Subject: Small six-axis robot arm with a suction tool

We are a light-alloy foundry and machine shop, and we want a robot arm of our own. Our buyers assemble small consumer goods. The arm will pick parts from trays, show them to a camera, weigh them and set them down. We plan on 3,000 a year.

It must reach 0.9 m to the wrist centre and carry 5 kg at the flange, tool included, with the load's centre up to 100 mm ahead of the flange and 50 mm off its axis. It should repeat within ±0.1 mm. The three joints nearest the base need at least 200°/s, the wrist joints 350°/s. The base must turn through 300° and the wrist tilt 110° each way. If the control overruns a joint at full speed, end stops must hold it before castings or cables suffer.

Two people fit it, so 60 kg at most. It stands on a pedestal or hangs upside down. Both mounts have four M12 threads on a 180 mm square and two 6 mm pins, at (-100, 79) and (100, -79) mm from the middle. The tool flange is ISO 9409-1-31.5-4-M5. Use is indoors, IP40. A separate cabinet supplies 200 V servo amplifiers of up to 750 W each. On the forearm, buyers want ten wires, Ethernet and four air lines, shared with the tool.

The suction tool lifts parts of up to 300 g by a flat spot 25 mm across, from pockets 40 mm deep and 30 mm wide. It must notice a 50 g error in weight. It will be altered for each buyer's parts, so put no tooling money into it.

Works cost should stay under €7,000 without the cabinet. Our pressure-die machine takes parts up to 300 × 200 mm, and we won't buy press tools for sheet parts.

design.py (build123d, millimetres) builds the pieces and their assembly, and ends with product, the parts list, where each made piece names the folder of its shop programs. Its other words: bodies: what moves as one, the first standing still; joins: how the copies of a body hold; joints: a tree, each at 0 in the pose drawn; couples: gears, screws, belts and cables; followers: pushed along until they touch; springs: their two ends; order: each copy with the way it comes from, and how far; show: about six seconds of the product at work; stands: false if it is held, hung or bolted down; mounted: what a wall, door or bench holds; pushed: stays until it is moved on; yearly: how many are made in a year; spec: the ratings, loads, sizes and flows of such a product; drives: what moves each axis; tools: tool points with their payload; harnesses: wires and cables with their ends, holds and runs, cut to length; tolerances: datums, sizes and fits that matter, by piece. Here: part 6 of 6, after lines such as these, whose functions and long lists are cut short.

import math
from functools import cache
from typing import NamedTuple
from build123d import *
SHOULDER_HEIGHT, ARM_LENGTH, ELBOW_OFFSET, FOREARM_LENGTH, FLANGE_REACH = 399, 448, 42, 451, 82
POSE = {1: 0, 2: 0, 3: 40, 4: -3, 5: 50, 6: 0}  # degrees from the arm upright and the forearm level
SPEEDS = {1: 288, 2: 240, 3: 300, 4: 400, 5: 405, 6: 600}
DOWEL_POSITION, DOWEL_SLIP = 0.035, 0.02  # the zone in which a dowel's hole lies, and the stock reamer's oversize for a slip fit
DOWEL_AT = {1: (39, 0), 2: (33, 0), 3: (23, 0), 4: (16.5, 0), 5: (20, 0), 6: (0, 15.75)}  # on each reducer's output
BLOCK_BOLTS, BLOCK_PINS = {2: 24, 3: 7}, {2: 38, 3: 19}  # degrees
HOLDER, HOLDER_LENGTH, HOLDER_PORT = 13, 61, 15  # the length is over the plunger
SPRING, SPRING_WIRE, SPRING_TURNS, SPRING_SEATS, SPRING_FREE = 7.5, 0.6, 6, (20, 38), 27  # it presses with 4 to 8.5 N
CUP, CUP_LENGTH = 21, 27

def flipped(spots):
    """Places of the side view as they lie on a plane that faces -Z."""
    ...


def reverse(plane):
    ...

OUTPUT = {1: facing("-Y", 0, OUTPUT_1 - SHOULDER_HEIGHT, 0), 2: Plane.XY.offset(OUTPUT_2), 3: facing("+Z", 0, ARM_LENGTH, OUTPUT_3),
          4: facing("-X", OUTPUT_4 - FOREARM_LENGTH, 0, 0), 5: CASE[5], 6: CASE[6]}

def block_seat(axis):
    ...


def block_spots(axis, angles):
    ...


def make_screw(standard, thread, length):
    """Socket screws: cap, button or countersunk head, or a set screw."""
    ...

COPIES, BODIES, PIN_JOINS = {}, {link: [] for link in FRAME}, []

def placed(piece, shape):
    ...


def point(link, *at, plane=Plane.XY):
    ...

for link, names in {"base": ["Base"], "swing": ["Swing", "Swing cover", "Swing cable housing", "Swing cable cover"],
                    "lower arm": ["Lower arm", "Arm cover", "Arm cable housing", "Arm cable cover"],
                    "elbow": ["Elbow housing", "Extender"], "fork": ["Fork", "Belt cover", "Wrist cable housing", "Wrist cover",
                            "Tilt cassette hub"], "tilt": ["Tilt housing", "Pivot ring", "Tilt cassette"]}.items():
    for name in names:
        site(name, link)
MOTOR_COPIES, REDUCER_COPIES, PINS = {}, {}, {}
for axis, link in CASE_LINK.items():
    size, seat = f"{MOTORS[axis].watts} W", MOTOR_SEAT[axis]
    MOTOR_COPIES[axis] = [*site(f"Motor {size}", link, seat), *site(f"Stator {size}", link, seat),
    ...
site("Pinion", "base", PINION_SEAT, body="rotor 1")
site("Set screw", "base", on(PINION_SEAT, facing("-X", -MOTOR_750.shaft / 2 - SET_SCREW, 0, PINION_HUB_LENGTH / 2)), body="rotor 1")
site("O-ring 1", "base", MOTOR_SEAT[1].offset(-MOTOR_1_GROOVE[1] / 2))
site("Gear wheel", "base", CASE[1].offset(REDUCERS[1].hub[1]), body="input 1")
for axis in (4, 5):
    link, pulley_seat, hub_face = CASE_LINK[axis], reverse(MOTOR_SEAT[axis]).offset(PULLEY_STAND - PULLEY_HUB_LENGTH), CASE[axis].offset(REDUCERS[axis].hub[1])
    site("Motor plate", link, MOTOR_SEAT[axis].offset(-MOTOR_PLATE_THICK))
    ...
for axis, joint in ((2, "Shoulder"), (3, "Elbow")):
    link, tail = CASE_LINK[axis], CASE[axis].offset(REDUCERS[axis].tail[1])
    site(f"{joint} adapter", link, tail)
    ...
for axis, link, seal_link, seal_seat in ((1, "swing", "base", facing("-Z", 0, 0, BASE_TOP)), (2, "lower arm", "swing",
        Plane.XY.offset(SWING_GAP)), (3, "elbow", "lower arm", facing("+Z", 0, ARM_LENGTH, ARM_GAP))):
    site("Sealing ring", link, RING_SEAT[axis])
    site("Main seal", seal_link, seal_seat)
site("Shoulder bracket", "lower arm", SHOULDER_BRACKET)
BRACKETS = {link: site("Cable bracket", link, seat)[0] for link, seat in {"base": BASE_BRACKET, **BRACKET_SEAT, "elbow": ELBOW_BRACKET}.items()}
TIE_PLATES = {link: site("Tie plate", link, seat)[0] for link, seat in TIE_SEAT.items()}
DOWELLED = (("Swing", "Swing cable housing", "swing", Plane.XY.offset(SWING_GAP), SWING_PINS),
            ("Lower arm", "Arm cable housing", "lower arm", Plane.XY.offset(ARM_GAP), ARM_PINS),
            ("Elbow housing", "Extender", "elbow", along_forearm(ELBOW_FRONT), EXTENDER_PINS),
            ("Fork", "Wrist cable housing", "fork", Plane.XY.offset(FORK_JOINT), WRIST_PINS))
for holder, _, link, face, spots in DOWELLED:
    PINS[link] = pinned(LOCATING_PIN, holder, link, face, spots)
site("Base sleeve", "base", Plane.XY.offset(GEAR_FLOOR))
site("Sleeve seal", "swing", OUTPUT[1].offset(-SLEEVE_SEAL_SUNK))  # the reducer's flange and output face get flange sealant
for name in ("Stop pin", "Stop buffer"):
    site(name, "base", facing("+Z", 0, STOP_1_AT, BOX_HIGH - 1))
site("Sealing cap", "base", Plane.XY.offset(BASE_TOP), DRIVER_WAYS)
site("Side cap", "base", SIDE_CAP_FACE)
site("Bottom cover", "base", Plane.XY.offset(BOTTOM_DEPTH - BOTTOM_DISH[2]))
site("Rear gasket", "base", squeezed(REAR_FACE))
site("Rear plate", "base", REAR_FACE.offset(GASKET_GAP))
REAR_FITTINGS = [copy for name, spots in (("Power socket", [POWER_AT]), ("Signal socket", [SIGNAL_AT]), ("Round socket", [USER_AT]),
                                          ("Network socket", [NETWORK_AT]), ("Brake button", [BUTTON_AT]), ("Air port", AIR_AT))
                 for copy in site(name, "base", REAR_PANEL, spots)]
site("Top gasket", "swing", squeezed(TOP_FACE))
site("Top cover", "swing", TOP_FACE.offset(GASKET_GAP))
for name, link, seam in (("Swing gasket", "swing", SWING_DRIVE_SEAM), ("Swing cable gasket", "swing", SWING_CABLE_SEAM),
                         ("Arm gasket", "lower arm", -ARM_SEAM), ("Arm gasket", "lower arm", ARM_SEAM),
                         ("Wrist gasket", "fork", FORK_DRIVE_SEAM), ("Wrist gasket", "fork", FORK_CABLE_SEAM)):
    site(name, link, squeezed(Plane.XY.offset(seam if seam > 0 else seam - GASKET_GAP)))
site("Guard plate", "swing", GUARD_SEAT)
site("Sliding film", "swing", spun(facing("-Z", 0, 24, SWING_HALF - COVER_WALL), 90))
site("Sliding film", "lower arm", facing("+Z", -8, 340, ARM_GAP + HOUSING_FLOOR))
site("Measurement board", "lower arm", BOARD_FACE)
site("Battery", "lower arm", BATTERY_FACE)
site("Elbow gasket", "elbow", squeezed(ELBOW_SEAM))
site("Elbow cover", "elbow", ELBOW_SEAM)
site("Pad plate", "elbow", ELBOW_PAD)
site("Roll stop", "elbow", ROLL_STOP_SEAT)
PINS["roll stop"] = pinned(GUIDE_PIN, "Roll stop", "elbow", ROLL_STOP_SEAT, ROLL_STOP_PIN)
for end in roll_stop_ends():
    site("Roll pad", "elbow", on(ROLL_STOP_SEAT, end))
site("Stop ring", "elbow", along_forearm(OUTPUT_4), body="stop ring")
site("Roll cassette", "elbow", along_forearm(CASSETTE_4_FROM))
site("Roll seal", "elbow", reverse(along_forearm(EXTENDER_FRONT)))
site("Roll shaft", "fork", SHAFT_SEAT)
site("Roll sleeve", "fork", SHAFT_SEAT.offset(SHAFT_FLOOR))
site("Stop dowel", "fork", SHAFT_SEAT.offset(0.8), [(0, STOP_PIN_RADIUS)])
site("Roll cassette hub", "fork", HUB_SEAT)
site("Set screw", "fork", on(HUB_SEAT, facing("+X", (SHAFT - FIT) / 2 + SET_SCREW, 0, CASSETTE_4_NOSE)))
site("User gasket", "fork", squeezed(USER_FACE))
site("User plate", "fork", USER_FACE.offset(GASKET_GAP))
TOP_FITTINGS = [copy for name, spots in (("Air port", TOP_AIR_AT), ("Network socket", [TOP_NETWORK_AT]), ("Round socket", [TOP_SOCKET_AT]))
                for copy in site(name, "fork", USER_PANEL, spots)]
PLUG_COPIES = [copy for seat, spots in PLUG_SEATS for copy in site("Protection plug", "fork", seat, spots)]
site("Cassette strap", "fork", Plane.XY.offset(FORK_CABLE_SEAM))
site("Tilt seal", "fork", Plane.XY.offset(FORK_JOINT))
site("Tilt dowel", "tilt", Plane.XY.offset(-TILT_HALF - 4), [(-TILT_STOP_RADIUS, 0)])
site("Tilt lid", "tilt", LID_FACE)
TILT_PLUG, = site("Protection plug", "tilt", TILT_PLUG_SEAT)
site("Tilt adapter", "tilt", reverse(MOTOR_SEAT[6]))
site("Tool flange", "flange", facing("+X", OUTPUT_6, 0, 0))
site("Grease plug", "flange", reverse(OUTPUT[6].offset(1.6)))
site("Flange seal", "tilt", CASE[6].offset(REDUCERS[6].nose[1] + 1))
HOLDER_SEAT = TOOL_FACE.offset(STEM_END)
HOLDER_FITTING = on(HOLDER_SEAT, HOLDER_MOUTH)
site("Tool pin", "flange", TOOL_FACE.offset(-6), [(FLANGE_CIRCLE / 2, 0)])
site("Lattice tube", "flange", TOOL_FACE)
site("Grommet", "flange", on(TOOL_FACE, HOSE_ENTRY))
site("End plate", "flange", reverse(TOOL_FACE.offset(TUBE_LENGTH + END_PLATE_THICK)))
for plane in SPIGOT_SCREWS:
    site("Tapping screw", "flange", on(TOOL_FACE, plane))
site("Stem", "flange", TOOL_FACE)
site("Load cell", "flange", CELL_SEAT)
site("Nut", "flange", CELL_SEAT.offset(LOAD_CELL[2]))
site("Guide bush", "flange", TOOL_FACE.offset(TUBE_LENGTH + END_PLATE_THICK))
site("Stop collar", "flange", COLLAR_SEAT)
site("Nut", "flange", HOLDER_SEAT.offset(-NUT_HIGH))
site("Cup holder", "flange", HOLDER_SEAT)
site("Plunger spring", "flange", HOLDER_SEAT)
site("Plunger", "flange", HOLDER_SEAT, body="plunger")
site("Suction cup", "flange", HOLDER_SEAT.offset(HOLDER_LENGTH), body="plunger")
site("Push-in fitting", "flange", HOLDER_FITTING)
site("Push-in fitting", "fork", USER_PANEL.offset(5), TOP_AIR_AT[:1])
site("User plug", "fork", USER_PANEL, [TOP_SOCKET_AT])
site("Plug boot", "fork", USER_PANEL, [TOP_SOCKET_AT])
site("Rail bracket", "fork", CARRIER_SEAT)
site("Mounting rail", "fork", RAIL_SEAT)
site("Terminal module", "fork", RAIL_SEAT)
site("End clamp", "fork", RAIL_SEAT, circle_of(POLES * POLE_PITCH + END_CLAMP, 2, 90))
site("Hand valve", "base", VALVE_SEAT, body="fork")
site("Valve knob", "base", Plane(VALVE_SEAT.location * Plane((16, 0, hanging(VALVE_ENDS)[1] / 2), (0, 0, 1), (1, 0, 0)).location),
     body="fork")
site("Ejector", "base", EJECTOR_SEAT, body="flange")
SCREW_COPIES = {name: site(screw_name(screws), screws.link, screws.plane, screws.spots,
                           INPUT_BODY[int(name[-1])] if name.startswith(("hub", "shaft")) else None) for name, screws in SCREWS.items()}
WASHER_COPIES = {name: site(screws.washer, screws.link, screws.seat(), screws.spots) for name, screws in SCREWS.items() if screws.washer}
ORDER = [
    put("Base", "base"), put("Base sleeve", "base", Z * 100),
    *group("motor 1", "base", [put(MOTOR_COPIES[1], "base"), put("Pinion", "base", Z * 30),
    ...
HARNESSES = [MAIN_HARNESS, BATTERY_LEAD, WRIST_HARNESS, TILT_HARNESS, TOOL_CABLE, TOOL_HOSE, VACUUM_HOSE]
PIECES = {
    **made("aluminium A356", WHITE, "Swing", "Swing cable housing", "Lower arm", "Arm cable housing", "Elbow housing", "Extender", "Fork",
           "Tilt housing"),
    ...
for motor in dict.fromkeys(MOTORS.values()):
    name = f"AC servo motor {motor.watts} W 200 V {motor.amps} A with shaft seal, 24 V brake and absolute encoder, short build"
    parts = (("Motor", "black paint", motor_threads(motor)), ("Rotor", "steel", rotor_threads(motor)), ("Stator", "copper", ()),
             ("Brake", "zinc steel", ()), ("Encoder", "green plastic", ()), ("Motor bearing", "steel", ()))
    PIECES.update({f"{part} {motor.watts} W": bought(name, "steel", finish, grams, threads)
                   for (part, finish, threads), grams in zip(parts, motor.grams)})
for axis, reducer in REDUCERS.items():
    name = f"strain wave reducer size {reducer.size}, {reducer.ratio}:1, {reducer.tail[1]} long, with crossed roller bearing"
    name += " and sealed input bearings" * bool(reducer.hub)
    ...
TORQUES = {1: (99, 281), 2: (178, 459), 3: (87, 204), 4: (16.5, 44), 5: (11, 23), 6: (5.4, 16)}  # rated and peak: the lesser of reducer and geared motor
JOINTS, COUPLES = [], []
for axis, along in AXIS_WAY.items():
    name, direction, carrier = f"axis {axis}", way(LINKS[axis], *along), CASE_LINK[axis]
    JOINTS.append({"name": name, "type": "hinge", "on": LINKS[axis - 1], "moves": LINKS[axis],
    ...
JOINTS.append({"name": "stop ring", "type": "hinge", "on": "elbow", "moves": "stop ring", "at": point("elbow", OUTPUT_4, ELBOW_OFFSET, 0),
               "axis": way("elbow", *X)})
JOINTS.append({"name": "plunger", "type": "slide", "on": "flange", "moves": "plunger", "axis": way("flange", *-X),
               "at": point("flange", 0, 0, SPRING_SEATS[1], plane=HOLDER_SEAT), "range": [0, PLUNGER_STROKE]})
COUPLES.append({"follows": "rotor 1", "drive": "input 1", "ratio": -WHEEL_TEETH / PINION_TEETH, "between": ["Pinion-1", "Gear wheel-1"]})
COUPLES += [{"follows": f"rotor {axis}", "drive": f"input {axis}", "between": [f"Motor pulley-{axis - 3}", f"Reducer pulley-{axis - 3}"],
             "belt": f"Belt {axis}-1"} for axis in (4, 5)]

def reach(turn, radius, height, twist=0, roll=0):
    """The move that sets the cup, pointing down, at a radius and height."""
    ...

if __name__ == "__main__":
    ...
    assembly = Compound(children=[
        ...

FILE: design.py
        *placed("Screw M5x35", make_screw("ISO4762", 5, 35)),  # Screw M5x35
        *placed("Screw M4x50", make_screw("ISO4762", 4, 50)),  # Screw M4x50
        *placed("Button screw M5x5", make_screw("ISO7380", 5, 5)),  # Button screw M5x5

        *placed("Countersunk screw M3x10", make_screw("ISO10642", 3, 10)),  # Countersunk screw M3x10
        *placed("Button screw M6x30", make_screw("ISO7380", 6, 30)),  # Button screw M6x30
    ])

def dowel_tolerances():
    """A piece's dowel holes are reamed in one holding, to a close position. Each face looks into its piece."""
    holes = [("Roll shaft", Plane.XY, [DOWEL_AT[4][::-1]]), ("Tilt housing", reverse(OUTPUT[5]), [DOWEL_AT[5]]),
             ("Tool flange", Plane.XY, [DOWEL_AT[6][::-1]])]
    for holder, mate, _, face, spots in DOWELLED:
        holes += [(holder, reverse(face), flipped(spots)), (mate, face, spots)]
    for axis, holder, stop in ((2, "Swing", "Shoulder stop"), (3, "Lower arm", "Elbow stop")):
        holes += [(holder, reverse(block_seat(axis)), block_spots(axis, BLOCK_PINS)), (stop, Plane.XY, block_spots(axis, BLOCK_PINS))]
    held = {piece: {"features": []} for piece, _, _ in holes}
    for piece, face, spots in holes:
        held[piece]["features"] += [{"at": [round(v, 3) for v in face.from_local_coords((*spot, 2))], "position": DOWEL_POSITION} for spot in spots]
    return held


product = {
    "name": "Six-axis robot arm, 5 kg at 0.9 m, with suction tool",
    "yearly": 3000,
    "pieces": PIECES,
    "bodies": BODIES,
    "joins": [["Main seal-1", "Base-1", "press"], ["Main seal-2", "Swing cable housing-1", "press"],
              ["Main seal-3", "Arm cable housing-1", "press"], ["Roll seal-1", "Extender-1", "press"],
              ["Tilt seal-1", "Wrist cable housing-1", "press"], ["Flange seal-1", "Output bearing 6-1", "press"],
              ["Grease plug-1", "Output ring 6-1", "press"], ["Stop buffer-1", "Stop pin-1", "press"],
              ["Sleeve seal-1", "Swing-1", "press"], ["Tool pin-1", "Tool flange-1", "press"], *PIN_JOINS,
              # Retaining compound holds the hardened dowels, which are m6 in H7, and the sleeve.
              ["Stop dowel-1", "Roll shaft-1", "glue"], ["Tilt dowel-1", "Tilt housing-1", "glue"],
              ["Roll sleeve-1", "Roll shaft-1", "glue"],
              ["Sliding film-1", "Swing cable cover-1", "glue"], ["Sliding film-2", "Arm cable housing-1", "glue"],
              ["Guide bush-1", "End plate-1", "glue"], ["Stop collar-1", "Stem-1", "glue"], ["Grommet-1", "Lattice tube-1", "snap"],
              *([f"End clamp-{k}", "Mounting rail-1", "clamp"] for k in (1, 2)), *([plug, "Fork-1", "press"] for plug in PLUG_COPIES),
              [TILT_PLUG, "Tilt housing-1", "press"],
              *([f"Sealing cap-{k}", "Base-1", "press"] for k in (1, 2)),
              *([f"{joint} pad-{k}", f"{joint} stop-1", "glue"] for joint in ("Shoulder", "Elbow", "Roll") for k in (1, 2)),
              ["User plug-1", "Round socket-2", "press"]],  # its bayonet ring holds it
    "joints": JOINTS,
    "couples": COUPLES,
    "springs": [{"copy": "Plunger spring-1", **{end: [body, point("flange", 0, 0, z, plane=HOLDER_SEAT)]
                                                for end, body, z in zip(("from", "to"), ("flange", "plunger"), SPRING_SEATS)}}],
    "followers": [{"joint": "stop ring", "between": ["Stop ring-1", "Stop dowel-1"], "pushed": True}],
    "drives": [{"joint": f"axis {axis}", "by": MOTOR_COPIES[axis][1:3], "rated": rated, "peak": peak, "speed": SPEEDS[axis], "brake": True}
               for axis, (rated, peak) in TORQUES.items()],
    "tools": [{"on": "Tool flange-1", "at": point("flange", FLANGE_REACH, 0, 0), "payload_kg": 5}],
    "tolerances": dowel_tolerances(),
    "harnesses": HARNESSES,
    "order": ORDER,
    "show": [{"move": reach(-10, 480, 30), "seconds": 1.1}, {"move": reach(-10, 440, 230), "seconds": 0.7},
             {"move": reach(-60, 560, 420, 90, 70), "seconds": 1.2},
             {"move": reach(115, 620, 200, -120), "seconds": 1.6}, {"move": reach(115, 620, 30, -120), "seconds": 0.7},
             {"move": {f"axis {axis}": 0 for axis in POSE}, "seconds": 1.4}],
    "stands": False,
    "mounted": ["Base-1"],
    "spec": {"grams": 54500,
             "mates": [["Tool flange-1", "PCD 31.5"]], "ip": 40,
             "flows": [{"of": "air", "in": point("flange", 0, 0, HOLDER_LENGTH + CUP_LENGTH - 8, plane=HOLDER_SEAT),
                        "out": point("flange", 0, 0, 14, plane=HOLDER_FITTING), "bore": 2}]},
}
